Hand-over after the visit to the toy-tractor customer

They sell a 1:16 farm tractor and want a clip-on front loader with a grapple bucket as an add-on. Children from three years up will load sand, straw and toy bales with it, indoors and in the sandpit, so it gets wet and gritty. It is worked by hand, but should look like a hydraulic farm loader. It is a cheap product and cost matters a lot. Volume is 100,000 a year.

**The tractor (fixed)**
- It has one socket on each side of the bonnet, 44 mm above the ground. Each takes a foot 40 mm long and 9 mm wide, whose inner face is 23.5 mm from the centreline. There is a rail groove on the inner side and a 3 mm catch hole at the rear.
- The bonnet is 42 mm wide, rises 70 mm above the sockets and ends 25 mm ahead of them.
- The front tyres span 105 mm, and the bucket must clear a wider path.

**What it must do**
- Go on and come off without tools.
- Lay the bucket's floor flat on the ground.
- Tip over a trailer side 150 mm high, with the floor at least 35 degrees below level so that straw slides out.
- Stay up where the child leaves it, with 150 g in the bucket.
- Open at least 70 mm between grapple and bucket teeth, for bales.
- Need no more than 15 N at the hand for lifting, tipping or gripping.
- Weigh at most 170 g, or the tractor noses over.
- Fit a carton 310 mm long, boom down.
- Pass EN 71-1 for three years and up.

**The maker**
A plastic-toy injection moulder. Its moulds can have side slides, but no folding or unscrewing cores. Assembly is by hand at a bench, with no presses or powered drivers.

---

The tractor fixes the rear end and the ground fixes the front. In between I need a boom that stays up, a bucket that still tips when the boom is high, and about fifteen pivots that a hand can put together.

I put the boom's pivot 77 mm above the sockets, on a mount whose two legs pass down beside the bonnet and join in a bridge above it. The boom has two cranked arms. They run forward from the pivot, then fall at 54 degrees to the bucket. The cross member that joins them sits at the knees, ahead of the bonnet. With the boom 13 degrees down, the bucket's floor lies level, 44 mm below the sockets.

The trailer side sets the top of the swing. At 60 degrees up and full dump, the teeth hang 169 mm above the ground. Stopping at 50 degrees would leave 138 mm, which is too low.

## Keeping the boom up

The load is 1.5 N, 203 mm ahead of the pivot: 305 Nmm. Stiff pivots are the cheapest idea. On studs of 2.1 mm radius at a friction of 0.3, they would need 305 / (0.3 × 2.1) = 480 N of squeeze, which snapped plastic cannot keep up.

So the dummy lift cylinders do the work. Each strut is a rod in a barrel, and its line passes 21.5 mm from the boom's pivot with the boom level. The load puts 1.5 × 203 / 21.5 = 14 N on the pair. The loader's own weight adds an estimated 9 N, so each strut carries about 12 N.

Moving the barrel's pivot twice as far from the boom's would lower that force, but the strut would then have to grow from 61 to 113 mm and the rod would leave its barrel. As drawn it grows from 70.4 to 97.3 mm, and 23 mm of rod stays inside at full height.

Each rod ends in two springy prongs with a tooth on each, running in fine racks inside the barrel. There are 19 clicks, about 3 degrees of lift apart, above three deeper notches at the bottom where the prongs rest unbent. Pushing a rod in spreads its prongs, so the flank that gives way on lowering is the flatter: 36 degrees against 52.

## Tipping from a raised boom

A levelling linkage would keep the bucket's angle as the boom rises, but it means a second set of links and pivots on a cheap toy. I leave it out, and the bucket rolls back as it goes up. The tilt must make up for that: 13 degrees of floor slope, 60 of lift and the 35 asked for come to 108 degrees.

A rocker between the arms, just ahead of the knees, a twin-cylinder link and a carrier on the arm tips form a four-bar linkage that turns the bucket 114 degrees. The child pulls a grip bar at 31.5 mm radius, and the link is driven at 16 mm, so the hand's force is about doubled at full dump, and more than that before it. Rolled right back, the rocker lies 5 degrees past centre. A load in the bucket then pulls it against its stop instead of tipping.

In between, six slots in each carrier disc click over a nose on the arm. They are meant to hold the empty bucket only.

The grapple is seven tines on two bars, hinged on the bucket's top edge. The tines come down beside the six teeth with 2 mm to spare at the closest place. Grooves in its hubs click over ribs on the bucket at four settings.

## Fifteen pivots without pins

Steel pins would add fifteen pieces to each loader, and they rust in a sandpit. I mould every stud, axle and eye on the pieces, with 0.25 mm of play on the diameter. Where bending would be too much, the joint is keyed: the rods slide onto flatted studs while the struts hang down, and the rocker enters the link 42 degrees beyond its working range. The other joints snap over ramps or barbs.

Everything is ABS. Polypropylene is cheaper, but it creeps more under the steady press of the prongs. Acetal slides better, but it shrinks about 2% against 0.6%, which is hard on a row of fitted pivots. Main walls are about 2 mm, and thick shapes are cored from behind or below to save mass and avoid sink marks.

## Moulds and bench

Nine kinds of moulding make eleven pieces, since one barrel and one rod serve both sides. At 100,000 a year, steel injection moulds suit all of them.

- Barrel, rod and rocker come from plain two-plate moulds. The barrel's bore is formed as half shells from either side in turn, so it needs no long core.
- Mount, boom, link, carrier, bucket and grapple need side slides for their cross holes, studs or hooks.
- The bucket's core leaves through its mouth.

Nothing is bought in but pigmented granules.

At the bench, the rods go into the barrels and the struts onto the boom. The boom and the barrels' eyes press into the mount. The rocker turns into the link and clips on the boom, and the carrier snaps over the arm tips and into the link. The bucket hooks on and swings back until it latches, and the grapple goes on last. No press is planned, but the push and the bending at each snap have still to be calculated.

## Against the brief

- **Tractor fit:** the feet, rails and pips follow the socket sizes, and the bridge clears the bonnet by 9.8 mm above and 0.6 mm at each top corner. No tool is needed. The pull to free it is estimated at 40 N; to be tested.
- **Floor flat on the ground:** met.
- **Trailer side, 150 mm:** met, 169 mm under the teeth.
- **Floor 35 degrees down:** met, 41 degrees at full height.
- **Wider than the tyres:** met, 120 mm.
- **Grapple opening, 70 mm:** met, about 80 mm.
- **Carton, 310 mm:** met, about 267 mm with the boom down.
- **Mass, 170 g:** estimated at 142 g; to be weighed.
- **Holding 150 g:** missed as it stands. In a notch the teeth should hold about 62 N against the 23 N needed; to be tested. But a full boom let go exactly on a crest can run down if the plastic is slippery. Over one click of 1.15 mm the load gives the struts about 23 × 1.15 = 26 Nmm. The catches must take up more than that, within the 15 N at the hand, so that the boom stops in the next notch. The prongs' press and the teeth's flanks have still to be worked out for this, with slippery plastic and with rough, and then tried. The model doesn't have these stronger catches yet.
- **15 N at the hand:** to be tested. At a friction of 0.3 I expect up to 8 N for lift and tilt. At 0.5 the last dump click is the hardest. Noses that force arm and carrier disc 0.59 mm apart would take about 19 N there and miss the target. Mine are lower and force them 0.39 mm apart, which makes the click a third lighter: 19 × 0.39 / 0.59 = 13 N. Whether they still hold the empty bucket is to be tested too. The grapple's clicks are light, near 1 N.
- **Hydraulic look:** met, with dummy cylinders and pipes.
- **Sand and water:** there is no metal to rust; grit in the racks is to be tested.
- **EN 71-1:** to be tested. Teeth are blunt and tine tips round.
- **Cost:** not costed; granules, moulds, machine time and bench time must be priced before the moulds are ordered.

Some weak spots are still open. Off the tractor, the legs can be overstressed by squeezing the feet together. Forcing the bucket down against a boom held by the other hand strains the rocker's stud necks, and pushing it up against the raised stop strains the boom's roots. A hard pull on one tine at the open stop can bend the grapple's bar, and a sideways push springs the grapple off, unharmed. Children will do all of this, so before release the stresses in legs, stud necks, boom roots and bar have to be worked out, and whatever would break made stronger. The boom should be stored lowered, because the prongs stay bent in the upper clicks and ABS creeps. A child won't see to that, so the stronger catches must be sized to hold after creep too.

design.py (build123d, millimetres) builds the pieces and their assembly, and ends with product, the parts list, where each made piece names the folder of its shop programs. Its other words: bodies: what moves as one, the first standing still; joins: how the copies of a body hold; joints: a tree, each at 0 in the pose drawn; stops: copies that meet at the end of a range; loops: pins that close a linkage; followers: pushed along until they touch; order: each copy with the way it comes from, and how far; show: about six seconds of the product at work; stands: false if it is held, hung or bolted down; mounted: what a wall, door or bench holds; part_of: the larger machine; limbs: a latch, tab or flap that bends as part of its piece; carries: the load of its use; yearly: how many are made in a year; spec: the ratings, loads, sizes and flows of such a product; turn: leaves its place by turning. Part 1 of 2:

FILE: design.py
"""Clip-on front loader with grapple bucket for a 1:16 toy tractor: nine kinds of ABS moulding that snap together."""
from functools import cache
from itertools import pairwise
from math import asin, atan2, cos, degrees, dist, radians, sin, tan

from build123d import *


def polar(r, angle, at=(0, 0)):
    return at[0] + r * cos(radians(angle)), at[1] + r * sin(radians(angle))


def plus(a, b, k=1):
    return a[0] + k * b[0], a[1] + k * b[1]


def bearing(a, b):
    return degrees(atan2(b[1] - a[1], b[0] - a[0]))


# A point is (x, z) in the side view, and a third number rounds that corner. Widths are measured from the middle.
# A ..._MOULD is a parting line in the side view and the angle of the pull.
WALL, DRAFT, PLAY = 2, 0.6, 0.25
BORE, HUB_BORE, CAP_BORE = 4, 4.5, 5  # pivot holes; the play comes off studs and axles
STUD, AXLE_D = BORE - PLAY, HUB_BORE - PLAY
# Each end of a lift strut is a closed eye between two studs, which stop a ..._GAP short of its middle. The barrel's eye snaps in
# over a barb; the rod's studs have flats, and pass its grooves only while the strut hangs down
BARREL_GAP, BARREL_BARB, ROD_GAP, ROD_FLATS = 0.65, 0.3, 0.9, 2.4
MARK = 0.3  # depth of an imitation pin's end

# Pivots, and how far each joint goes
BOOM_AT, BARREL_AT, ROD_AT = (0, 77), (-10.5, 57), (-84.5, 69.5)
ROCKER_AT, CARRIER_AT, BUCKET_AT, GRAPPLE_AT = (-129.5, 79.5), (-167.5, 15.3), (-203, 22), (-195, 62)
ROCKER_ANGLE, ROCKER_CRANK, CARRIER_CRANK = 48, 16, polar(11, 98)  # the rocker lies past centre, and locks the loaded bucket
LINK_AT, LINK_END = polar(ROCKER_CRANK, ROCKER_ANGLE, ROCKER_AT), plus(CARRIER_AT, CARRIER_CRANK)
LIFT, TILT, GRAPPLE_SHUT, GRAPPLE_OPEN = 60, 111.5, -52.6, 25
ALONG_STRUT = bearing(BARREL_AT, ROD_AT)
LOWERED = -13  # the bucket's floor lies level on the ground, 44 under the tractor's sockets

# Mount, about the floor under the boom's pivot
LEG_IN, LEG_OUT, LEG_STEP, LEG_SLOT = 23.5, 32.5, 31.3, (25.9, 28.7)
HEAD_R, HEAD_IN, HEAD_CHEEK, HEAD_WEB, LUGS = 6.2, 22.6, (37.45, 39.45), (-5.7, -2.6, 49.5, 69), ((27.9, 29.45), (33.55, 35.7))
HEAD_LEAD = (1.1, 3.6)  # ramp inside the top of each cheek for the boom's stud: depth and height
HEAD_DECK = [(-4, 60.6), (6.5, 60.8), (6.5, 62.8), (-4, 63)]  # ties the cheeks together behind the web
SHELF_END, SHELF_SLOPE = (0, 49.5), 15
SHELF_ROOT, SHELF_TOP = polar(-36, SHELF_SLOPE, SHELF_END), [(0, 51.1), (HEAD_WEB[1], 51.2)]
HEEL, SHIN, TOE, BROW = (-31, 0), (-36.6, 1), (-39.2, 3), (-37.3, 42.3)
LEG_BACK = [(-22.5, 34, 10), (-11, 43.5), SHELF_END]
LEG_PLATE = [(-51.5, 7.5, 3), (-49.5, 3.2, 2), (-36.6, 1.8), (-12, 2.3, 2.5), (-12, 8, 2.5), (-20.5, 8.6), (-20.5, 13), (-22.5, 13.5),
             *LEG_BACK, (0, 70), (-5, 70), (-9, 62, 8), (-14, 59), (-37.2, 42.3), (-38, 21.5), (-41, 21, 1)]
LEG_WALL = [SHIN, HEEL, (-29.5, 6), (-26, 41, 5), polar(-13, SHELF_SLOPE, SHELF_END), SHELF_ROOT]
LUG = [(-15, 46.5), (HEAD_WEB[1], 49.5), (HEAD_WEB[1], 64), (-15, 62.5, 7)]
INNER_LUG = [(-16, 46.5), (-3.5, 50), (-3.5, 51), polar(3.4, 25, BARREL_AT), polar(3.4, 170, BARREL_AT)]  # springy
FOOT_NOSE = [(-51.3, 7.5, 3), (-49.3, 2.9, 2), SHIN, polar(11, bearing(SHIN, SHELF_ROOT), SHIN), (-49.7, 11.2, 2)]
FOOT_RAIL, RAIL_MOULD = [(-46, 3.9), (-21, 3.3), (-21, 12.8), (-23.5, 12.8), (-23.5, 6), (-46, 5.7)], ([(-22, 0), (-22, 14)], 180)
FOOT_WINDOW, FOOT_SLOT = (-47.3, -43.7, 10.3), (-40.6, -31.7, 7.6)  # from, to, top; cored from below, behind the rail
# The foot slides back into the tractor's socket, whose groove takes the rail. The rear lug springs in, and its pip clicks into a hole
# of 3 in the socket's outer wall, which lies against the lug; the socket is the maker's own
PIP_AT, PIP_D, PIP_H = (-16.5, 5.7), 3, 0.8
BRIDGE, BRIDGE_DEPTH = [(15.3, 86.3), (24.5, 79.5), (24.5, 64), (22.3, 64), (21.2, 74), (13, 79.8)], 9.6  # (y, z)
BRIDGE_GROOVE = [(14.6, 84.4), (21.8, 79.1), (21.8, 75.9), (13.6, 81.7)]
MOUNT_MOULD = [plus(HEEL, (0, -2)), HEEL, SHIN, SHELF_ROOT, SHELF_END, (-4.5, 50.5), (-4.5, 69), (0, 71), (0, 90)], 180

# Boom, about its pivot
ARM_Y, ARM_OUT, REAR_IN, FRONT_IN, BRACKET, BEAD = 31.5, (34.6, 36.5), (26.7, 28.6), (20.5, 22.4), (16, 18.2), 0.4
ARM_FACE = ARM_OUT[1] + BEAD
ROOT_R, ROOT_CHEEKS, ARM_ROOT, CREASE = 5.5, (26.2, 37.2), (-16.5, 7.9), (-10.8, -3.9)
KNEE, KNEE_R, FRONT_SLOPE, FLANGE, BOOM_PULL = (-104.2, 25.2), 6, 54, 1.7, 113
ACROSS = BOOM_PULL - 90
# The root is two springy plates with a stud each. A heel meets the front of the mount's web when lowered, and a tail its back,
# just above the deck, when raised
ROOT_PLATES, ROOT_STUDS, TAIL_TIP = ((ROOT_CHEEKS[0], 29.2), (34.2, ROOT_CHEEKS[1])), (24.3, 39.25), (10.6, -2.3)
ROOT_HEEL = [(-11.4, -9.7), *(polar(s, LOWERED - 90, polar(HEAD_WEB[0], LOWERED)) for s in (12, 7))]
ROOT_TAIL = [*(polar(s, LIFT - 90, polar(HEAD_WEB[1] + relief, LIFT)) for s, relief in ((7, 0.5), (11, 0), (13.2, 0))),
             *(polar(s, BOOM_PULL, TAIL_TIP) for s in (-1, 1))]
ARM_END, BRACKET_FRONT, CROSS_MEMBER, KNEE_WINDOW = -106, -44, (-13, 9), (-5, 14.5)  # along the top of the arm, from the knee
AXLE, EYE, TIP = (plus(p, BOOM_AT, -1) for p in (ROCKER_AT, ROD_AT, CARRIER_AT))
EYE_R, EYE_RIB, EAR_R, BRACKET_FOOT, TIP_RIBS, TIP_BOSS, TIP_STUD = 4.5, (2.5, 10.5), 4.7, (-124.6, -19.7), (-103, -89), 8, 40.2
ARM_BELLY = [(-154.8, -60.5, 6), (-99.7, -2.7, 2.5), polar(EYE_R, 235, EYE), polar(EYE_R, 10, EYE), (-82, 3.5, 5), CREASE]
KNEE_PLATE = [(-101.6, 20.7), (-113.5, 3.2), (-103, -20), (-75, -20), (-74, 2.5), (-81, 17.2)]
PIPE, PIPE_D, PIPE_OUT = [(-73.5, 7.5), (-69.5, -2), (-13.5, -8.2), (-11.3, -2.2)], 4, 38.4


def spine(s, depth=FLANGE):
    """The point under the top of the arm that lies s behind the knee (in front, if negative)."""
    return polar(-depth, BOOM_PULL, polar(s, FRONT_SLOPE if s < 0 else bearing(KNEE, ARM_ROOT), KNEE))


def strut(lift):
    return dist(BARREL_AT, polar(dist(BOOM_AT, ROD_AT), bearing(BOOM_AT, ROD_AT) - lift, BOOM_AT))


BOOM_MOULD = [polar(-8, ACROSS, TIP), spine(-104), spine(-3), spine(3), spine(89), polar(-4.4, ACROSS),
              polar(4.4, ACROSS), TAIL_TIP, polar(4, ACROSS, TAIL_TIP)], BOOM_PULL
AXLE_MOULD = [spine(-50), spine(-42.5), polar(-2, ACROSS, AXLE), polar(2, ACROSS, AXLE), spine(-28), spine(-8)], BOOM_PULL
ROOT_LIP = [spine(78, 1), spine(83, 3.6), spine(89.2, 3.6), spine(89.3, 1)]
EYE_MOULD = [polar(r, ACROSS, EYE) for r in (-6, 6)], BOOM_PULL

# Lift strut: x runs from the barrel's pivot to the rod's, z points outward
BARREL_R, BARREL_FLAT, MOUTH_R, EYE_D = 5, 2.3, 5.5, 7.6
BARREL_START, BARREL_FLOOR, WINDOW, COLLAR, MOUTH = 8, 9.7, 46, 51, (55, 60)
ROD_W, ROD_T, ROD_CORE, TANG_T = 6, 3, 4.5, 3.6
ROD_TAIL, PRONG_L, PRONG_T = BARREL_FLOOR + 0.25 - strut(LOWERED), 14.2, (2.55, 1.2)  # tapered springy prongs
ROD_FORK = ROD_TAIL + PRONG_L
# A tooth on each prong runs in a fine rack in the barrel, one click to about 3 degrees of lift. In a notch it should carry the
# loaded boom, and it gives way to the hand; let go on a crest, a full boom can still run down. The prongs press by CATCH_PRESS in
# every notch but the deep ones at the bottom
CATCH_AT, CATCH_H, CATCH_PRESS, CATCH_FLAT = ROD_TAIL + 1.6, 0.45, 0.45, 0.1
CATCH_DOWN, CATCH_UP = 36, 52  # flanks; pushing the rod in spreads its prongs, so the one that lowers is the flatter
CLICKS, BORE_Y, BORE_Z = 19, (ROD_W + PLAY) / 2, (ROD_CORE + PLAY) / 2
RACK_FIRST = strut(0) + (CATCH_H + CATCH_PRESS) / tan(radians(CATCH_UP)) + CATCH_H / tan(radians(CATCH_DOWN)) + 2 * CATCH_FLAT
RACK = [*((strut(0) + k * (strut(LOWERED) - strut(0)), CATCH_H + CATCH_PRESS) for k in (1.05, 0.525, 0)),
        *((RACK_FIRST + n * (strut(LIFT) - RACK_FIRST) / (CLICKS - 1), CATCH_H) for n in range(CLICKS))]  # strut's length, depth

# Rocker and tilt link: x runs up each, z points to the front
FLAT_MOULD = [(-100, 0), (50, 0)], 90
HUB_D, GRIP_AT, GRIP_Y, RAIL_Y, RAIL_DEPTH, BOX_Y = 8, 31.5, 16.2, (10.4, 15.4), 5.8, 8.75
HUB_Y, HUB_WINDOW, HUB_BARB, CRANK_Y, CRANK_WINDOW = BRACKET[0] - PLAY, (-4, 4), 0.25, (BOX_Y, 21.75), (13.5, 19.5)
# The rocker's studs have two flats at the neck. They pass the lips of the link's caps only when turned by KEY_TURN beyond
# their working range, so nothing has to bend
CAP_STUD, CAP_FLATS, CAP_LIPS, KEY_TURN = 29.7, 3.5, (CRANK_Y[1] + PLAY, 23.75), -42
RAM_Y, RAM_D, RAM_ROD, RAM_BACK, RAM_PIPE = 27.3, 9, 5, -3.6, 2.2
CAP_D, CAP_Y, CAP_END, GLAND_D, GLAND, TIE_H = 9.6, (23.6, 32.4), -5, 9.8, (-65.5, -59), 5.6
# The lower eye is closed, and stands in front of the cylinder; a groove leads the carrier's stud over its barb
LINK_CRANKED, LINK_EYE_D, LINK_EYE_Y, LINK_BARB = 3.5, 9.2, (24.6, 30.8), 0.7
LINK_ANGLE = bearing(LINK_END, LINK_AT) + degrees(asin(LINK_CRANKED / dist(LINK_AT, LINK_END)))
LINK_EYE = -(dist(LINK_AT, LINK_END) ** 2 - LINK_CRANKED**2) ** 0.5, LINK_CRANKED
LINK_MOULD = [plus(LINK_EYE, (-8, 0)), plus(LINK_EYE, (4.8, 0)), (LINK_EYE[0] + 6.4, 0), (10, 0)], 90

# Carrier, about the arm tips
DISC_R, DISC_Y, CARRIER_LUG, CARRIER_STUD = 11.8, (37.05, 39.15), (21.6, LINK_EYE_Y[0] - PLAY), 28.2
SLOTS, SLOT_FIRST, SLOT_PITCH, SLOT_R, SLOT_SIZE = 6, 31, 23, 8.5, (3.2, 1.6)
# A low nose on each arm clicks into the slots; arm and disc give. They press by NOSE_PRESS in every slot but the first, which lies in
# a recess. The link's pull draws the arm against the disc, so the flank that rolls the bucket back is the flatter
NOSE_CREST, NOSE_DUMP, NOSE_BACK, NOSE_PRESS, DISC_FACE, RECESS_AT = 0.2, 25, 15, 0.15, DISC_Y[0] + 0.2, (4.5, 2.2)
CARRIER_WAY = 142  # it goes on from this side, square to the link, and ramps on studs and discs press the arms together
BEAM_X, BEAM_Z, BEAM_BACK, COUPLING = -12, (-5, 17), -6.5, [(-10, 24), (-10.8, -4)]  # beam, and the studs for the bucket
PEG = (-8.2, -6.1, -9.4, -7)  # the bucket's latch catches behind it
# A hand that lifts the bucket presses a horn on each lug against the top of the arm, and leaves the linkage unloaded
HORN = [spine(-103, -0.15), spine(-90, -PLAY)]
CARRIER_MOULD = [(BEAM_X, -20), (BEAM_X, 35)], 180

# Bucket, about the middle of its curve
BUCKET_R, BUCKET_Y, FLOOR_SLOPE, FLOOR_L, BACK_SLOPE, BACK_L, BUCKET_PULL = 22, 60.2, 13, 31, 113, 26, 160
TEETH, TOOTH_PITCH, TOOTH_L, TOOTH_W = 6, 18.8, 6.5, 8
LIP = polar(-FLOOR_L, -FLOOR_SLOPE, polar(BUCKET_R, 270 - FLOOR_SLOPE))
BRIM, WAIST = (2, 35.8), [(-6.3, 25.8), (-4.6, 14), (-10.6, 0.2)]
HINGE, HINGE_LUG, HINGE_R = plus(GRAPPLE_AT, BUCKET_AT, -1), (32, 34.5), 3.8
# Each hinge lug has a ramped stud between two ribs, which click into four grooves each in the grapple's hub, and leave it free to
# slide on the stud. The grapple's arms are the springs; the hub leans as they bend, so the front rib is the lower
HINGE_STUD, HINGE_WAY, CLICK_FLANK, CLICK_PITCH = (28.7, 30.2), BUCKET_PULL - 90, 50, 25.5
CLICK_RIBS = (BUCKET_PULL, 0.65), (BUCKET_PULL + 180, 0.8)  # angle, depth in the groove
# The bucket hangs on the carrier's upper studs and swings back over the lower ones, until a latch clicks behind each peg
HOOKS, HOOK_Y, HOOK_R = [plus(plus(p, CARRIER_AT), BUCKET_AT, -1) for p in COUPLING], (39.3, 41.9), 5.4
LATCH_AT = plus(plus((PEG[1] + PLAY, PEG[2] - 0.1), CARRIER_AT), BUCKET_AT, -1)  # the foot of its barb
LATCH_L, LATCH_T, LATCH_BARB, LATCH_TAB = 11.8, 1.8, 0.8, 3
LUG_MOULD = [polar(-12, BUCKET_PULL - 90, BRIM), BRIM, *(polar(r, BUCKET_PULL - 90, HINGE) for r in (-2.2, 8))], BUCKET_PULL

# Grapple, about its hinge
TINES, TINE_T, BAR, BAR_D, BOSS_D, BOSS_H, TIE_BAR, TIE_BAR_D = (0, 19.8, 39.6, 54.2), 2.4, (-30.6, 24.1), 7, 10.8, 2.2, (-56, 15.5), 3.4
TINE_BACK = [(-25.7, 29.8), (-30.4, 32.3), (-55.7, 22), (-67.3, 7.3), (-68.2, 5)]
TINE_TIP, TINE_BELLY = [(-65.6, 0.7), (-61.3, 3)], [(-57.5, 10), (-48.5, 17.4), polar(BOSS_D / 2, 215, BAR)]
HINGE_ARM, HINGE_HUB, ELBOW = (25.5, 29.2), 8.4, (-3.9, 15.3, 1.5)
# The heel lies flat on the bucket's back when the grapple is open
HEEL_SET, HEEL_ANGLE = BUCKET_R - Vector(HINGE).dot(Vector(polar(1, BACK_SLOPE - 90))), BACK_SLOPE + GRAPPLE_OPEN
GRAPPLE_HEEL = [*(polar(-s, HEEL_ANGLE, polar(HEEL_SET, HEEL_ANGLE - 90)) for s in (7.5, 15)), (12.4, -8.7, 1)]
GRAPPLE_MOULD = [(-70, 5), (-66, 5), plus(TIE_BAR, (-2, 0)), plus(TIE_BAR, (2, 0)), plus(BAR, (-6, 0)), plus(BAR, (5.5, 0)),
                 (-6, 9), (2, -1), (12, -8.8), (16, -8.8)], 90


def outline(*corners, rounds=()):
    """A sketch through the corners, joined with circles (centre, diameter)."""
    with BuildSketch() as shape:
        if corners:
            Polygon(*[c[:2] for c in corners], align=None)
        for x, z, r in (c for c in corners if len(c) == 3):
            fillet(shape.vertices().sort_by_distance((x, z, 0))[0], r)
        for centre, d in rounds:
            with Locations(centre):
                Circle(d / 2)
    return shape.sketch


def disc(centre, d):
    return outline(rounds=[(centre, d)])


def box(x0, x1, y0, y1):
    return outline((x0, y0), (x1, y0), (x1, y1), (x0, y1))


def pad(shape, y0, y1, lead=0):
    """A side-view sketch extruded on the near side from y0 to y1, with a lead-in chamfer at y1."""
    with BuildPart() as block:
        with BuildSketch(Plane.XZ.offset(y0)):
            add(shape)
        extrude(amount=y1 - y0)
        if lead:
            chamfer(block.edges().group_by(Axis.Y)[0 if y1 > y0 else -1], lead)
    return block.part


def drafted(y0, y1, mould):
    """The room between y0 and y1, whose faces lean together by the draft on both sides of the parting line."""
    reach = min(40 * (y1 - y0), 90)
    lean, (u, v) = reach * tan(radians(DRAFT)), polar(1, mould[1])
    with BuildPart() as room:
        for a, b in pairwise(Vector(x, 0, z) for x, z in mould[0]):
            with BuildSketch(Plane(a, x_dir=(u, 0, v), z_dir=(v, 0, -u))):
                Polygon((0, y0), (reach, y0 + lean), (reach, y1 - lean), (0, y1), (-reach, y1 - lean), (-reach, y0 + lean), align=None)
            extrude(amount=(b - a).length, dir=(b - a).normalized())
    return room.part


def wall(shape, y0, y1, mould, flat=False):
    """A pad with draft on its faces; flat leaves the outer face, which a slide forms, without."""
    with BuildPart() as plate:
        add(pad(shape, y0 - 1, y1 if flat else y1 + 1))
        add(drafted(y0, y1 + 5 if flat else y1, mould), mode=Mode.INTERSECT)
    return plate.part


def pocket(shape, floor, rim, z=0):
    """A cored recess in plan view, from its floor out to rim, with 1 degree of draft; the sketch is its size at z."""
    way = 1 if rim > floor else -1
    with BuildPart() as core:
        with BuildSketch(Plane.XY.offset(z + floor)):
            add(shape)
            offset(amount=way * floor * tan(radians(1)), kind=Kind.INTERSECTION)
        extrude(amount=abs(rim - floor), dir=(0, 0, way), taper=-1)
    return core.part


def sloped(part, low, way, slope, side=1):
    """The part less a ramp on its outer (side 1) or inner face, which is lowest at the point (x, z, y) and rises away from the angle."""
    u, v = polar(slope, way)
    with BuildPart() as ramp:
        add(part)
        split(bisect_by=Plane(xyz(low, -low[2]), z_dir=(u, -side, v)), keep=Keep.BOTTOM)
    return ramp.part


def stud(at, y0, y1, way, drop, run=AXLE_D):
    """A pivot stud from y0 to y1; its end slopes back by drop toward the angle at which it enters."""
    side = 1 if y1 > y0 else -1
    return sloped(pad(disc(at, AXLE_D), y0, y1), (*polar(AXLE_D / 2, way, at), y1 - side * drop), way, drop / run, side)


def keyed(at, d, flats, angle):
    """The section of a stud with two flats, which face the angle."""
    with BuildSketch() as section, Locations(at):
        Circle(d / 2)
        Rectangle(flats, d + 1, rotation=angle, mode=Mode.INTERSECT)
    return section.sketch


def stud_pair(section, gap, reach):
    """The two studs that face each other in an eye of the lift strut."""
    return [pad(section, ARM_Y + way * gap, ARM_Y + way * reach) for way in (-1, 1)]


def head():
    return outline(polar(-5.7, SHELF_SLOPE, SHELF_END), SHELF_END, (8.5, 53), polar(HEAD_R, 0, BOOM_AT), polar(HEAD_R, 180, BOOM_AT),
                   rounds=[(BOOM_AT, 2 * HEAD_R)])


def lug_recess():
    with BuildSketch() as recess, Locations(plus(BARREL_AT, (-0.5, -2))):
        SlotOverall(9, 3.6, rotation=90)
    return pad(recess.sketch, LUGS[1][1] - 0.5, 70)


def axle_core():
    """The steel that reaches through the web, to form the back of the inner lug and of the barrel's studs."""
    x, (low, high) = BARREL_AT[0], (SHELF_TOP[1][1] + 0.1, HEAD_DECK[0][1] - 0.1)
    window = outline((x, low + 0.1), (0, low - 0.05), (0, high + 0.05), (x, high - 0.05))
    return pad(window, LUGS[0][0] - 1, LUGS[1][0] + 0.3)


def pivot_hole():
    return pad(disc(BOOM_AT, HUB_BORE), ROOT_STUDS[0] - 0.6, HEAD_CHEEK[1])


def foot_cores():
    nose = pocket(outline((-48.5, -26.3, 0.6), (-48.5, -30.1, 2.5), (-40, -30.1, 0.6), (-40, -26.3)), 1, -40, z=11.5)
    (x0, x1, top), (s0, s1, slot_top) = FOOT_WINDOW, FOOT_SLOT
    with BuildPart() as slot:
        add(pocket(box(s0, s1, -30.2, 0.1 - LEG_IN), 0, -35, z=slot_top))
        fillet(slot.edges().filter_by(Axis.Y).group_by(Axis.Z)[-1], 1)
    return nose + [pocket(box(x0, x1, -26.8, 0.1 - LEG_IN), 0, -35, z=top), slot.part]

@cache
def make_mount():
    with BuildPart() as mount:
        # Front wall of the leg, and the shelf above it, which flares out to the head
        add(wall(outline(TOE, SHIN, SHELF_ROOT, SHELF_END, *SHELF_TOP, BROW), LEG_IN, LEG_OUT, MOUNT_MOULD))
        fillet(mount.edges().sort_by_distance((BROW[0] - 1, -LEG_OUT, BROW[1] / 2))[0], 2.4)
        with BuildPart():
            add(pad(outline(SHELF_ROOT, SHELF_END, *SHELF_TOP, BROW), LEG_SLOT[1], HEAD_CHEEK[1]))
            with BuildSketch():
                Polygon((-31, -LEG_STEP), (-5, 0.4 - HEAD_CHEEK[1]), (1, 0.4 - HEAD_CHEEK[1]), (1, -LEG_STEP), align=None)
            extrude(amount=60, mode=Mode.INTERSECT)
        # Inner plate with gussets and rear lug, and the stepped outer wall; the leg is open behind
        add(wall(outline(*LEG_PLATE), LEG_IN, LEG_SLOT[0], MOUNT_MOULD))
        add(wall(outline(*LEG_WALL), LEG_SLOT[1], LEG_OUT, MOUNT_MOULD))
        add(wall(outline((-33, 5), (-23, 5.3), *LEG_BACK, SHELF_ROOT), LEG_SLOT[1], LEG_STEP, MOUNT_MOULD))
        # Foot: a hollow nose, a slot over the rail, and the pip on the rear lug
        with BuildPart():
            add(wall(outline(*FOOT_NOSE), LEG_SLOT[0] - 1, LEG_OUT, MOUNT_MOULD))
            with BuildSketch():
                add(outline((-51.5, -LEG_IN), (-51.5, -LEG_OUT - 0.2, 5), (0, -LEG_OUT - 0.2), (0, -LEG_IN)))
            extrude(amount=20, mode=Mode.INTERSECT)
        add(wall(outline(*FOOT_RAIL), LEG_IN - WALL, LEG_IN + 1.4, RAIL_MOULD))
        add(foot_cores(), mode=Mode.SUBTRACT)
        with BuildSketch(Plane.XZ.offset(LEG_SLOT[0] - 0.3)), Locations(PIP_AT):
            Circle(PIP_D / 2)
        extrude(amount=PIP_H + 0.1, taper=45)
        # Head: two cheeks, a web and a deck for the boom, two lugs with studs for the barrel
        crown, (lead, rise) = polar(HEAD_R, 90, BOOM_AT), HEAD_LEAD
        add(sloped(wall(head(), HEAD_IN, LEG_SLOT[0], MOUNT_MOULD), (*crown, LEG_SLOT[0] - lead), 90, lead / rise))
        add(sloped(wall(head(), *HEAD_CHEEK, MOUNT_MOULD, flat=True), (*crown, HEAD_CHEEK[0] + lead), 90, lead / rise, -1))
        add(pad(box(*HEAD_WEB), LEG_SLOT[0] - 1, HEAD_CHEEK[0] + 1) - axle_core())
        add(pad(outline(*HEAD_DECK), LEG_SLOT[0] - 1, HEAD_CHEEK[0] + 1))
        add(wall(outline(*INNER_LUG, rounds=[(BARREL_AT, 6.8)]), *LUGS[0], MOUNT_MOULD))
        add(wall(outline(*LUG), *LUGS[1], MOUNT_MOULD))
        add(stud_pair(disc(BARREL_AT, STUD), BARREL_GAP, TANG_T / 2 + 1))
        add(lug_recess(), mode=Mode.SUBTRACT)
        mirror(about=Plane.XZ)
        # Bridge, cored from behind
        with BuildSketch(Plane.YZ):
            add(outline(*[(-y, z) for y, z in BRIDGE[::-1]], *BRIDGE))
        extrude(amount=BRIDGE_DEPTH / 2, both=True, taper=1)
        with BuildSketch(Plane.YZ.offset(BRIDGE_DEPTH / 2)):
            add(outline(*[(-y, z) for y, z in BRIDGE_GROOVE[::-1]], *BRIDGE_GROOVE))
        extrude(amount=WALL - BRIDGE_DEPTH, taper=1, mode=Mode.SUBTRACT)
        add([pivot_hole(), pivot_hole().mirror(Plane.XZ)], mode=Mode.SUBTRACT)
    return mount.part


def stretch(s0, s1, depth=45):
    """The stretch of the arm between two places along its top, narrowing downward by the draft."""
    a, b = spine(s0), spine(s1)
    below = polar(-depth, BOOM_PULL + DRAFT, a), polar(-depth, BOOM_PULL - DRAFT, b)
    return outline(polar(20, BOOM_PULL, a), a, *below, b, polar(20, BOOM_PULL, b))


def nose():
    """The corners of the nose on an arm's tip, as (height, way across the slot); NOSE_PRESS above the disc's face it fills the slot."""
    foot, (dump, back) = DISC_FACE - ARM_FACE, (1 / tan(radians(flank)) for flank in (NOSE_DUMP, NOSE_BACK))
    rise = NOSE_PRESS + (SLOT_SIZE[1] - NOSE_CREST) / (dump + back)
    a, b = SLOT_SIZE[1] / 2 + NOSE_PRESS * dump, -SLOT_SIZE[1] / 2 - NOSE_PRESS * back
    return [(foot, a), (0, a + foot), (0, b - foot), (foot, b), (foot + rise, b + rise * back), (foot + rise, a - rise * dump)]


@cache
def make_boom():
    front, rear = CROSS_MEMBER
    arm = outline(spine(ARM_END, 0), spine(ARM_END, 4), *ARM_BELLY, ARM_ROOT, (*KNEE, KNEE_R), rounds=[(EYE, 2 * EYE_R)])
    flange = arm & outline(*BOOM_MOULD[0], (10, 60), (-200, 60))
    root = outline(CREASE, polar(ROOT_R, 265), polar(ROOT_R, 80), polar(1.2, 116, ARM_ROOT), rounds=[((0, 0), 2 * ROOT_R)])
    stops = outline(spine(86.3), *ROOT_HEEL, (-2, -7.4), *ROOT_TAIL, polar(ROOT_R, 55), spine(89.5))
    ear = outline(spine(BRACKET_FRONT), BRACKET_FOOT, spine(front + 1, 15.5), spine(front + 1), spine(-26),
                  polar(EAR_R, 65, AXLE), polar(EAR_R, 200, AXLE), rounds=[(AXLE, 2 * EAR_R)])
    web = outline(spine(BRACKET_FRONT), BRACKET_FOOT, plus(BRACKET_FOOT, (0.9, 0.8)), spine(BRACKET_FRONT + 3.3))
    with BuildSketch() as pipe:
        with BuildLine():
            FilletPolyline(*PIPE, radius=PIPE_D / 2 + 0.3)
            offset(amount=PIPE_D / 2)
        make_face()
    with BuildPart() as boom:
        # Each arm is a channel, open below and wider in front, under a flange with a window at the knee
        add(pad(flange, REAR_IN[0] - BEAD, ARM_FACE))
        add(pad(flange & stretch(-120, front + 1), FRONT_IN[0] - BEAD, REAR_IN[0]))
        add(pad(stretch(*KNEE_WINDOW), REAR_IN[1], ARM_OUT[0]), mode=Mode.SUBTRACT)
        add(wall(arm, *ARM_OUT, BOOM_MOULD, flat=True))
        add(wall(arm & stretch(front + 0.5, 95), *REAR_IN, BOOM_MOULD))
        add(wall(arm & stretch(-120, BRACKET_FRONT + 1), *FRONT_IN, BOOM_MOULD))
        # Knee plate
        add(pad(arm & outline(*KNEE_PLATE), ARM_OUT[1], ARM_FACE))
        # Under the window, a rib on each cheek carries a stud for the rod; an imitation pin outside
        for y0, y1 in ((REAR_IN[0] + 0.5, ARM_Y - ROD_CORE / 2 - PLAY), (ARM_Y + ROD_CORE / 2 + PLAY, ARM_OUT[1] - 0.5)):
            add(wall(arm & stretch(*EYE_RIB), y0, y1, EYE_MOULD))
        add(stud_pair(keyed(EYE, STUD, ROD_FLATS, ALONG_STRUT + 90), ROD_GAP, ROD_CORE / 2 + 1))
        add(pad(disc(EYE, STUD), ARM_FACE - MARK, ARM_FACE), mode=Mode.SUBTRACT)
        # Forked root, with a ramped stud on each plate; a lip under the flange's end bears their spring
        add([wall(root + stops, *ROOT_PLATES[0], BOOM_MOULD), wall(root + stops, *ROOT_PLATES[1], BOOM_MOULD, flat=True)])
        add(pad(outline(*ROOT_LIP), REAR_IN[0] + 1, ARM_OUT[0] + 1))
        for plate, end in zip(ROOT_PLATES, ROOT_STUDS):
            add(stud((0, 0), sum(plate) / 2, end, BOOM_PULL + 180, 1, AXLE_D / 2 - 0.1))
        # Imitation pipe, flat behind
        with BuildPart() as run:
            add(wall(pipe.sketch, ARM_OUT[0], PIPE_OUT, BOOM_MOULD, flat=True))
            fillet(run.faces().sort_by(Axis.Y)[0].edges(), PIPE_D / 2 - 0.2)
        # Tip: two ribs, a boss with a ramped stud for the carrier, and a pad with the nose for its disc
        for s in TIP_RIBS:
            add(pad(arm & stretch(s, s + 1.6, 7), FRONT_IN[1] - 1, ARM_OUT[0] + 1))
        add(wall(disc(TIP, TIP_BOSS), ARM_OUT[0] - 1, ARM_FACE, BOOM_MOULD, flat=True))
        add(pad(arm & disc(TIP, 2 * DISC_R - 1), ARM_OUT[1], ARM_FACE))
        add(stud(TIP, ARM_OUT[1], TIP_STUD, CARRIER_WAY, 2))
        with BuildSketch(Plane(xyz(polar(SLOT_R, SLOT_FIRST, TIP), -ARM_FACE), x_dir=(0, -1, 0), z_dir=xyz(polar(1, SLOT_FIRST)))):
            Polygon(*nose(), align=None)
        extrude(amount=(SLOT_SIZE[0] - 0.3) / 2, both=True)
        # Bracket with the rocker's axle, boxed to the arm by a roof and two webs
        with BuildPart():
            add(wall(ear, BRACKET[0], ARM_Y, AXLE_MOULD))
            add(drafted(0, BRACKET[1], BOOM_MOULD), mode=Mode.INTERSECT)
        add(pad(flange & stretch(BRACKET_FRONT, front + 1), BRACKET[0] + 1, FRONT_IN[0]))
        add(pad(web, BRACKET[0] + 1, FRONT_IN[0] + 1))
        add(pad(arm & stretch(front, front + 2.2, 13), BRACKET[0] + 1, REAR_IN[0] + 1))
        add(pad(disc(AXLE, AXLE_D), 0, BRACKET[0] + 1))
        # Cross member: the flange runs across at the knees, on two ribs
        add(pad(flange & stretch(front, rear), 0, REAR_IN[0]))
        add(pad(arm & stretch(front, front + 2.2, 6), 0, BRACKET[0] + 1))
        add(pad(arm & stretch(rear - 2.2, rear, 10), 0, REAR_IN[0] + 1))
        mirror(about=Plane.XZ)
    return boom.part


def catch(x, crest, height):
    """The corners of the tooth on a prong of the rod, or of a notch for it, with its crest at (x, crest)."""
    flat, (down, up) = CATCH_FLAT / 2, (height / tan(radians(flank)) for flank in (CATCH_DOWN, CATCH_UP))
    return [(x - flat - down, crest - height), (x - flat, crest), (x + flat, crest), (x + flat + up, crest - height)]


def barrel_cores(way):
    """The bore is half shells in turn, cored from the inner side (-1) and from the outer (1)."""
    spans = {-1: [(BARREL_FLOOR, WINDOW), (COLLAR, MOUTH[0])], 1: [(WINDOW, COLLAR), (MOUTH[0], MOUTH[1] + 1)]}
    cores = [pocket(box(x0, x1, -BORE_Y, BORE_Y), -way * BORE_Z, way * 8) for x0, x1 in spans[way]]
    if way < 0:  # the racks that hold the boom up
        notches = [p for length, depth in RACK for p in catch(length + CATCH_AT, BORE_Y + depth, depth - 0.02)]
        with BuildPart() as rack:
            with BuildSketch(Plane.XY.offset(BORE_Z)):
                add(outline(*notches, (notches[-1][0], 1), (notches[0][0], 1)))
            extrude(amount=8, dir=(0, tan(radians(1)), -1))
            mirror(about=Plane.XZ)
        cores += rack.part.solids()
    return cores


def eye_cores(width, rim, crest):
    """The hole of a strut's eye, and a groove across each face, square to the load, whose floor runs from rim to crest"""
    floor = [(-BARREL_R, 3), (-BARREL_R, rim - 0.05), (-EYE_D / 2, rim), (-BORE / 2 - 0.1, crest)]
    with BuildPart() as cores:
        with BuildSketch(Plane.YZ):
            add(outline(*floor, *[(-y, z) for y, z in floor[::-1]]))
            mirror(about=Plane.XZ)
        extrude(amount=width / 2, both=True)
        Cylinder(BORE / 2, 6)
    return cores.part


@cache
def make_lift_barrel():
    side = [(2.6, 0.3 - BARREL_R), (BARREL_R - 0.1, -BARREL_FLAT), (BARREL_R, 0), (BARREL_R - 0.1, BARREL_FLAT), (2.6, BARREL_R - 0.3)]
    with BuildPart() as barrel:
        # Flat-sided body with a ribbed collar and a half-round mouth; it is open toward the middle
        with BuildSketch(Plane.YZ.offset(BARREL_START)):
            add(outline(*side, *[(-y, z) for y, z in side[::-1]]))
        extrude(amount=MOUTH[0] - BARREL_START)
        with BuildSketch(Plane.XY.offset(1.5)):
            add(box(COLLAR + 1.4, COLLAR + 2.6, 0.3 - BARREL_R, BARREL_R - 0.3))
        extrude(amount=2.6)
        with BuildSketch(Plane.YZ.offset(MOUTH[0])):
            Circle(MOUTH_R)
        extrude(amount=MOUTH[1] - MOUTH[0])
        add(pocket(box(BARREL_START - 1, WINDOW, -7, 7), -BARREL_FLAT, -8), mode=Mode.SUBTRACT)
        add(pocket(box(MOUTH[0], MOUTH[1] + 1, -7, 7), 0.5, 8), mode=Mode.SUBTRACT)
        add(pocket(box(MOUTH[1], MOUTH[1] + 2, -7, 7), 1, -8, z=0.5), mode=Mode.SUBTRACT)
        for core in barrel_cores(-1) + barrel_cores(1):
            add(core, mode=Mode.SUBTRACT)
        # Tang with a closed eye
        with BuildSketch():
            add(outline((BARREL_START + 0.5, -4.4), (BARREL_START + 0.5, 4.4), (0, EYE_D / 2), (0, -EYE_D / 2), rounds=[((0, 0), EYE_D)]))
        extrude(amount=TANG_T / 2, both=True)
        add(eye_cores(STUD + 0.15, BARREL_GAP - 0.1, BARREL_GAP + BARREL_BARB), mode=Mode.SUBTRACT)
    return barrel.part


@cache
def make_lift_rod():
    y, crest = ROD_W / 2, BORE_Y + CATCH_H + CATCH_PRESS
    with BuildPart() as rod:
        # Two toothed prongs, and a flat bar with an eye
        with BuildSketch():
            add(outline((ROD_TAIL, y), (ROD_TAIL, y - PRONG_T[1]), (ROD_FORK - 0.5, y - PRONG_T[0]), (ROD_FORK - 0.5, 0), (ROD_FORK + 4, 0),
                        (ROD_FORK + 4, y)) + outline(*catch(CATCH_AT, crest, crest - y + 0.1)))
            mirror(about=Plane.XZ)
            add(disc((ROD_FORK - 0.5, 0), ROD_W - 2 * PRONG_T[0]), mode=Mode.SUBTRACT)
        extrude(amount=ROD_CORE / 2, both=True)
        with BuildSketch():
            add(box(ROD_FORK + 1, 0, -y, y))
        extrude(amount=ROD_T / 2, both=True)
        Cylinder(EYE_D / 2, ROD_CORE)
        add(eye_cores(ROD_FLATS + PLAY, ROD_GAP - 0.3, ROD_GAP - PLAY / 2), mode=Mode.SUBTRACT)
        # A round core between two flanges
        for way in (1, -1):
            add(pocket(box(ROD_FORK + 5, -4.5, 1 - ROD_W / 2, ROD_W / 2 - 1), way * 0.7, way * 3), mode=Mode.SUBTRACT)
        with BuildSketch(Plane.YZ.offset(ROD_FORK + 1)):
            SlotOverall(ROD_CORE - 0.1, 2.4, rotation=90)
        extrude(amount=-3.5 - ROD_FORK)
    return rod.part


def hub_window(y0, y1):
    return drafted(y0, y1, ([(-10, 8), (10, 8)], 90))


def throat(bore, gap):
    """How far behind the middle of a bore its lips lie, if they stand gap apart."""
    return -((bore**2 - gap**2) ** 0.5) / 2


def clip_cores(bore, gap, flare, ends, window):
    """A bearing that is open behind: a seat between the ends, and under the window two lips, whose mouth widens from gap to flare."""
    r, neck, hole = bore / 2, throat(bore, gap), [((0, 0), bore)]
    seat = outline((-r, 0), (-r - 0.2, -5), (r + 0.2, -5), (r, 0), rounds=hole)
    side = [(r + 0.2, 5), (r, 0), (gap / 2, neck), (flare / 2, -5)]
    keyhole = outline(*side, *[(-x, z) for x, z in side[::-1]], rounds=hole)
    return [pad(seat, *ends) - hub_window(*window), pad(keyhole, *window) & hub_window(*window)]


HUB_CLIP = HUB_BORE, AXLE_D - 2 * HUB_BARB, HUB_BORE + 0.4, (-HUB_Y - 1, HUB_Y + 1), HUB_WINDOW
CAP_CLIP = CAP_BORE, CAP_FLATS + PLAY, CAP_FLATS + 0.5, (CAP_LIPS[0], CAP_STUD + 0.3), (CAP_LIPS[0] - 1, CAP_LIPS[1])


@cache
def make_rocker():
    y, crank = -sum(RAIL_Y) / 2, (ROCKER_CRANK, 0)
    neck = keyed(crank, CAP_BORE - PLAY, CAP_FLATS, LINK_ANGLE - ROCKER_ANGLE - KEY_TURN)
    with BuildPart() as rocker:
        add(wall(box(0, GRIP_AT, -RAIL_DEPTH / 2, RAIL_DEPTH / 2), *RAIL_Y, FLAT_MOULD))
        fillet(rocker.edges().filter_by(Axis.X).group_by(Axis.Z)[-1], 0.6)
        add(wall(disc((GRIP_AT, 0), HUB_D), -GRIP_Y, GRIP_Y, FLAT_MOULD))
        # The lower hub is open behind; under its window two barbs snap round the boom's axle
        add(wall(disc((0, 0), HUB_D), -HUB_Y, HUB_Y, FLAT_MOULD))
        add(clip_cores(*HUB_CLIP), mode=Mode.SUBTRACT)
        # The middle hubs are one with the rails and with the axle in their windows; an open box lies between them
        add(wall(disc(crank, HUB_D), *CRANK_Y, FLAT_MOULD))
        add(pocket(box(ROCKER_CRANK - 2.6, ROCKER_CRANK + 2.6, -CRANK_WINDOW[1], -CRANK_WINDOW[0]), 0, 5), mode=Mode.SUBTRACT)
        add(pad(disc(crank, 3.1), CRANK_WINDOW[0] - 0.5, CRANK_WINDOW[1] + 0.5))
        with BuildSketch(), Locations(crank):
            Rectangle(5, 2 * BOX_Y + 1)
        extrude(amount=3, both=True, taper=1)
        add(pocket(box(ROCKER_CRANK - 1.4, ROCKER_CRANK + 1.4, 1 - BOX_Y, BOX_Y - 1), -1.5, 5), mode=Mode.SUBTRACT)
        # Keyed stud for the link
        add([pad(neck, CRANK_Y[1] - 1, CAP_LIPS[1] + PLAY), pad(disc(crank, CAP_BORE - PLAY), CAP_LIPS[1] + PLAY, CAP_STUD, lead=0.4)])
        # Rails, middle hubs and grip are cored from behind
        for x0, x1 in pairwise((0, ROCKER_CRANK, GRIP_AT)):
            add(pocket(box(x0 + 3.8, x1 - 3.8, y - 0.8, y + 0.8), 1, -5), mode=Mode.SUBTRACT)
        for y0, y1, top in ((BOX_Y + 1.9, CRANK_WINDOW[0] - 1.4, 1.8), (RAIL_Y[1], CRANK_WINDOW[1] - 0.5, -1.8)):
            add(pocket(box(ROCKER_CRANK - 1.8, ROCKER_CRANK + 1.8, -y1, -y0), top, -5), mode=Mode.SUBTRACT)
        add(pocket(box(GRIP_AT - 2, GRIP_AT + 2, WALL - GRIP_Y, -0.7), 1.6, -5), mode=Mode.SUBTRACT)
        split(bisect_by=Plane.XZ)
        mirror(about=Plane.XZ)
    return rocker.part

def ram(d, x0, x1, core=False):
    """A length of dummy cylinder, round in front and flat behind; or the core that hollows it."""
    back = RAM_BACK - 2 * core
    foot = d / 2 + back * tan(radians(-1 if core else 1))
    with BuildPart() as length:
        with BuildSketch(Plane.YZ.shift_origin((0, -RAM_Y, 0)).offset(x0 - 1)):
            with BuildLine():
                ThreePointArc((d / 2, 0), (0, d / 2), (-d / 2, 0))
                Polyline((-d / 2, 0), (-foot, back), (foot, back), (d / 2, 0))
            make_face()
        extrude(amount=x1 - x0 + 2)
        plan = box(x0, x1, -40, 0)
        add(pocket(plan, 7, -7) if core else [pocket(plan, 7, 0), pocket(plan, -7, 0)], mode=Mode.INTERSECT)
    return length.part


@cache
def make_tilt_link():
    end, y, r = LINK_EYE[0], -RAM_Y, CAP_D / 2
    cap = outline((CAP_END + 0.1, -r), (0, -r), (0, r), (CAP_END + 0.1, r), (CAP_END, 0), rounds=[((0, 0), CAP_D)])
    eye = LINK_EYE_D / 2
    crank = outline(polar(eye - 0.1, 240, LINK_EYE), (end + 5, RAM_BACK), (end + 7.3, RAM_BACK), (end + 7.4, 0), (end + 7.3, 3.7),
                    polar(eye - 0.1, 55, LINK_EYE), rounds=[(LINK_EYE, LINK_EYE_D)])
    floor = CARRIER_STUD - LINK_BARB
    with BuildPart() as link:
        # Dummy cylinder with its cap, gland, collar, rod and pipe
        add(wall(cap, *CAP_Y, FLAT_MOULD))
        fillet([e for e in link.edges() if e.center().Y < 0.2 - CAP_Y[1] and e.center().X > -4 and abs(e.center().Z) > 1], 0.9)
        add([ram(GLAND_D, *GLAND), ram(GLAND_D, CAP_END - 1.5, CAP_END + 0.3)])
        for d, x0, x1 in ((RAM_D, GLAND[1] - 1, CAP_END + 0.5), (RAM_ROD, end + 5.5, GLAND[0] + 1)):
            add(ram(d, x0, x1))
            with BuildSketch(Plane.YZ.offset(x0)), Locations((y, d / 2)):
                Circle(RAM_PIPE / 2)
            extrude(amount=x1 - x0)
        # Tie between the glands, with edge ribs and a bolt head
        add(pocket(box(GLAND[0] + 0.3, GLAND[1] - 0.3, y - 0.6, 1), TIE_H, 0))
        add(pocket(box(GLAND[0] + 1.4, GLAND[1] - 1.4, y + 4.3, 2), TIE_H - 0.5, 8), mode=Mode.SUBTRACT)
        with Locations((sum(GLAND) / 2, y + 2.1, TIE_H)):
            Cylinder(1.4, 1.2, align=(Align.CENTER, Align.CENTER, Align.MIN))
        # The cap's seat for the rocker's stud is open behind, square to the load, with two lips beside it
        add(wall(disc((0, 0), CAP_D - 0.6), CAP_LIPS[0], CAP_Y[0] + 1, FLAT_MOULD))
        add(clip_cores(*CAP_CLIP), mode=Mode.SUBTRACT)
        # Cranked end with the eye and its groove; it meets the arm's tip at full tilt
        add(wall(crank, *LINK_EYE_Y, LINK_MOULD))
        add(pad(disc(LINK_EYE, HUB_BORE), CARRIER_LUG[1], ARM_Y), mode=Mode.SUBTRACT)
        with BuildSketch(Plane.YZ.offset(end)), Locations((0, LINK_CRANKED)):
            Polygon((-floor, 0), (-floor, HUB_BORE / 2), (-CARRIER_STUD - 0.2, eye + 0.1), (-CARRIER_LUG[1], eye + 0.1),
                    (-CARRIER_LUG[1], 0), align=None)
        extrude(amount=HUB_BORE / 2 - 0.05, both=True, mode=Mode.SUBTRACT)
        # All is cored from behind
        add(ram(RAM_D - 3.6, GLAND[0] + WALL, CAP_END + 0.4, core=True), mode=Mode.SUBTRACT)
        add(pocket(box(end + 4.2, GLAND[0], y - 0.7, y + 0.7), 1.2, -6), mode=Mode.SUBTRACT)
        add(pocket(box(GLAND[0] + 1.8, GLAND[1] - 1.8, y + GLAND_D / 2, 2), TIE_H - WALL, -1), mode=Mode.SUBTRACT)
        split(bisect_by=Plane.XZ)
        mirror(about=Plane.XZ)
    return link.part


def disc_room():
    """All outside the inner face of a disc, where a ramp at the rim leads the arm's stud in, and a recess eases the nose"""
    way, (x, z) = CARRIER_WAY + 180, RECESS_AT
    recess = sloped(pad(box(x, 100, 0, DISC_R), 0, 60), (x, z, DISC_FACE), 270, tan(radians(NOSE_DUMP)))
    room = drafted(DISC_Y[0], 60, CARRIER_MOULD) - (recess - drafted(DISC_Y[0] + NOSE_PRESS, 60, CARRIER_MOULD))
    return sloped(room, (*polar(DISC_R, way), DISC_FACE + 1.1), way, 0.7, -1)


def crank_core():
    """The steel that reaches through the beam, to form the front of the link's stud."""
    (x, z), r = CARRIER_CRANK, AXLE_D / 2 + 0.1
    window = outline((x, z - r), (BEAM_X - WALL, z - r - 0.3), (BEAM_X - WALL, z + r + 0.3), (x, z + r))
    return pad(window, CARRIER_LUG[1] - 0.3, CARRIER_STUD + 0.3)


@cache
def make_carrier():
    (top, low), (z0, z1), front = COUPLING, BEAM_Z, BEAM_X - WALL / 2
    with BuildSketch() as cheek:
        add(outline(polar(DISC_R, 65), (-4, 15.5), polar(3, 20, top), polar(3, 180, top), (front, -8.5, 1.5), polar(DISC_R, 255),
                    rounds=[((0, 0), 2 * DISC_R), (top, 6)]))
        Circle(HUB_BORE / 2, mode=Mode.SUBTRACT)
        with PolarLocations(SLOT_R, SLOTS, SLOT_FIRST, -SLOT_PITCH * SLOTS):
            Rectangle(*SLOT_SIZE, mode=Mode.SUBTRACT)
    half = [(front, 0.1, 0.6), (BEAM_X, 0), (BEAM_BACK, 0.1), (BEAM_BACK, 3), (front + WALL, 3.1, 0.6)]
    beam = outline(*[(x, z0 + z, *r) for x, z, *r in half], *[(x, z1 - z, *r) for x, z, *r in half[::-1]])
    horn = [plus(p, TIP, -1) for p in HORN]
    lug = outline((BEAM_X, z0 + 1), (BEAM_BACK, z0 + 1.2), (-3, 2.5, 3), horn[0], (*horn[1], 0.6), (BEAM_X, z1 - 0.2))
    with BuildPart() as carrier:
        # Cheek with the slotted disc, and an imitation pin
        add(pad(cheek.sketch, *DISC_Y) & disc_room())
        add(pad(disc(CARRIER_CRANK, STUD), DISC_Y[1] - MARK, DISC_Y[1]), mode=Mode.SUBTRACT)
        # Channel beam, the lug with the link's stud, and the studs and peg for the bucket
        add(pad(beam, 0, DISC_Y[0] + 1) - crank_core())
        add(wall(lug, *CARRIER_LUG, CARRIER_MOULD))
        add(pad(disc(CARRIER_CRANK, AXLE_D), CARRIER_LUG[0] + 1, CARRIER_STUD, lead=0.2))
        add([pad(disc(at, STUD), DISC_Y[1], HOOK_Y[1] + PLAY, lead=0.3) for at in COUPLING])
        add(pad(box(*PEG), DISC_Y[1], HOOK_Y[1] + PLAY))
        mirror(about=Plane.XZ)
    return carrier.part


def bucket_end():
    floor, back = polar(BUCKET_R, 270 - FLOOR_SLOPE), polar(BUCKET_R, BACK_SLOPE - 90)
    with BuildSketch() as end:
        with BuildLine():
            Polyline(WAIST[2], polar(WALL, 90 - FLOOR_SLOPE, LIP), LIP, floor)
            RadiusArc(floor, back, -BUCKET_R)
            FilletPolyline(back, polar(BACK_L, BACK_SLOPE, back), BRIM, radius=2 * WALL)
            Line(BRIM, WAIST[0])
            ThreePointArc(*WAIST)
        make_face()
    return end.sketch


def hook_cores():
    """The hook above, open downward; below, the slot that is open behind and the slit that frees the latch."""
    (top, low), r = HOOKS, BORE / 2
    hook = outline(*[plus(p, top) for p in ((-r, 0), (-r, -8), (8, -8), (8, -3.4), (r + 0.6, -3.4), (r, -2.2), (r, 0))], rounds=[(top, BORE)])
    latch = [(-LATCH_L, 0), (0, 0), (0, LATCH_BARB), (0.4, LATCH_BARB), (2, -0.1), (LATCH_TAB + 1, -0.1)]
    jaw = [(9, 4), (4, 4), (0, r), (0, -r), (1.8, -r), (2.4, -r - 0.5)]
    slit = [(low[0] + 2.4, LATCH_AT[1] + 1), plus(LATCH_AT, (-LATCH_L, 1))]
    slot = outline(*[plus(p, LATCH_AT) for p in latch], *[plus(p, low) for p in jaw], *slit,
                   rounds=[(low, BORE), (plus(LATCH_AT, (-LATCH_L, 0.5)), 1)])
    return pad(hook + slot, HOOK_Y[0] - 0.5, 90)


def click(angle, at, y, height):
    """A rib on a hinge lug, or a groove for it, with its crest at y."""
    half = 0.1 + height / tan(radians(CLICK_FLANK))
    with BuildPart() as rib:
        with BuildSketch(Plane(xyz(at, -y), x_dir=(0, -1, 0), z_dir=xyz(polar(1, angle)))):
            Polygon((0, -0.1), (height, -half), (height, half), (0, 0.1), align=None)
        extrude(amount=HINGE_HUB / 2)
    return rib.part


@cache
def make_bucket():
    mouth, behind = (([polar(r, BUCKET_PULL - 90, polar(s, BUCKET_PULL)) for r in (-40, 45)], BUCKET_PULL) for s in (32, -8))
    r, (hook, low) = BUCKET_R - WALL, HOOKS
    floor, back, brim = polar(r, 270 - FLOOR_SLOPE), polar(r, BACK_SLOPE - 90), polar(WALL, bearing(BRIM, WAIST[0]), BRIM)
    with BuildSketch() as room:
        with BuildLine():
            RadiusArc(floor, back, -r)
            FilletPolyline(back, polar(BACK_L - 0.9, BACK_SLOPE, back), brim, radius=WALL)
            Polyline(brim, polar(30, BUCKET_PULL - 5, brim), polar(-FLOOR_L - 5, -FLOOR_SLOPE, floor), floor)
        make_face()
    with BuildPart() as tooth:
        with BuildSketch():
            Trapezoid(TOOTH_W, TOOTH_L, 82, rotation=90, align=(Align.CENTER, Align.MIN))
        extrude(amount=WALL)
        add(pad(outline((0, WALL), (-TOOTH_L, WALL), (-TOOTH_L, 1.2)), -5, 5), mode=Mode.SUBTRACT)
        add(pad(outline((0.5 - TOOTH_L, 1), (5, 1), (5, WALL), (0, WALL + 0.5), (0.5 - TOOTH_L, 1.5)), 1, 2.2))
        mirror(about=Plane.XZ)
    lug = outline(BRIM, (14, 21), (17.5, 22.5), polar(HINGE_R, 28, HINGE), polar(HINGE_R, 172, HINGE), rounds=[(HINGE, 2 * HINGE_R)])
    latch = [plus(LATCH_AT, p) for p in ((-LATCH_L - 6.5, -LATCH_T), (LATCH_TAB, -LATCH_T), (LATCH_TAB, LATCH_BARB + 1))]
    plate = outline((10.5, 29.5), latch[0], (*latch[1], 0.8), latch[2], plus(low, (2, 4)), plus(hook, (-1.5, -8)), hook,
                    polar(HOOK_R, 65, hook), rounds=[(hook, 2 * HOOK_R)])
    ribs = [click(angle, HINGE, HINGE_LUG[0] - PLAY - depth, depth + PLAY + 0.1) for angle, depth in CLICK_RIBS]
    with BuildPart() as bucket:
        # Hinge lug with its stud and ribs; coupling plate with a hook above and a latch below
        add(wall(lug, *HINGE_LUG, LUG_MOULD))
        add(stud(HINGE, HINGE_LUG[0] + 1, HINGE_STUD[0], HINGE_WAY, HINGE_STUD[1] - HINGE_STUD[0]))
        add([rib & pad(disc(HINGE, 2 * HINGE_R - 0.4), 0, HINGE_LUG[1]) for rib in ribs])
        add(wall(plate, *HOOK_Y, behind))
        add(hook_cores(), mode=Mode.SUBTRACT)
        mirror(about=Plane.XZ)
        # Shell, and the ribbed teeth on its lip
        add(wall(bucket_end(), -BUCKET_Y, BUCKET_Y, mouth))
        add(wall(room.sketch, WALL - BUCKET_Y, BUCKET_Y - WALL, mouth), mode=Mode.SUBTRACT)
        with Locations(Location(xyz(LIP), (0, FLOOR_SLOPE, 0))), GridLocations(0, TOOTH_PITCH, 1, TEETH):
            add(tooth.part)
    return bucket.part


def hinge_core():
    """The hole in the grapple's hub, two grooves for each setting, and the ramp that leads the stud in."""
    face, r = HINGE_LUG[0] - PLAY, HINGE_HUB / 2
    grooves = [click(angle + n * CLICK_PITCH, (0, 0), face - depth, depth + 0.1) for angle, depth in CLICK_RIBS for n in range(-2, 2)]
    with BuildPart() as ramp:
        with BuildSketch(Plane((0, 0, 0), x_dir=xyz(polar(-1, HINGE_WAY)), z_dir=xyz(polar(1, HINGE_WAY + 90)))):
            Polygon((HUB_BORE / 2, face + 0.1), (r + 0.1, face + 0.1), (r + 0.1, HINGE_STUD[1] - 0.3), align=None)
        extrude(amount=r, both=True)
    return pad(disc((0, 0), HUB_BORE), HINGE_ARM[0] - 0.5, HINGE_LUG[0]) + grooves + ramp.part


@cache
def make_grapple():
    with BuildSketch() as tine:
        with BuildLine():
            Polyline(TINE_BELLY[-1], polar(BOSS_D / 2, 0, BAR), *TINE_BACK)
            ThreePointArc(TINE_BACK[-1], *TINE_TIP)
            Line(TINE_TIP[-1], TINE_BELLY[0])
            ThreePointArc(*TINE_BELLY)
        make_face()
        add(disc(BAR, BOSS_D))
    hub = [polar(HINGE_HUB / 2 - 0.1, angle) for angle in (215, 255)]
    arm = outline(BAR, polar(3.3, 240, BAR), (-10, 7, 6), *hub, *GRAPPLE_HEEL, (5.6, 1.5, 5), ELBOW, (-26.5, 28.2), polar(3.3, 100, BAR),
                  rounds=[((0, 0), HINGE_HUB)])
    with BuildPart() as grapple:
        # Tines with their collars, on two bars
        for y in TINES:
            add(wall(tine.sketch, y - TINE_T / 2, y + TINE_T / 2, GRAPPLE_MOULD))
            add(wall(disc(BAR, BOSS_D - 0.2), y - TINE_T / 2 - 0.3, y + TINE_T / 2 + (BOSS_H if y == TINES[-1] else 0.3), GRAPPLE_MOULD))
        add(pad(outline(rounds=[(BAR, BAR_D), (TIE_BAR, TIE_BAR_D)]), 0, TINES[-1]))
        # Hinge arm and hub
        add(wall(arm, *HINGE_ARM, GRAPPLE_MOULD))
        add(pad(disc((0, 0), HINGE_HUB - 0.2), HINGE_ARM[0] + 1, HINGE_LUG[0] - PLAY))
        add(hinge_core(), mode=Mode.SUBTRACT)
        # The thick bar is cored from below
        for y0, y1 in pairwise(sorted([*TINES, sum(HINGE_ARM) / 2])):
            add(pocket(box(BAR[0] - 1.7, BAR[0] + 1.7, 1.7 - y1, -1.7 - y0), 1.5, -6, z=BAR[1]), mode=Mode.SUBTRACT)
        split(bisect_by=Plane.XZ)
        mirror(about=Plane.XZ)
    return grapple.part


def xyz(point, y=0):
    return [point[0], y, point[1]]


def outward(point, y):
    """A place beside the middle, with z pointing outward and x along the lift strut."""
    return Plane(xyz(point, y), x_dir=xyz(plus(ROD_AT, BARREL_AT, -1)), z_dir=(0, y, 0)).location
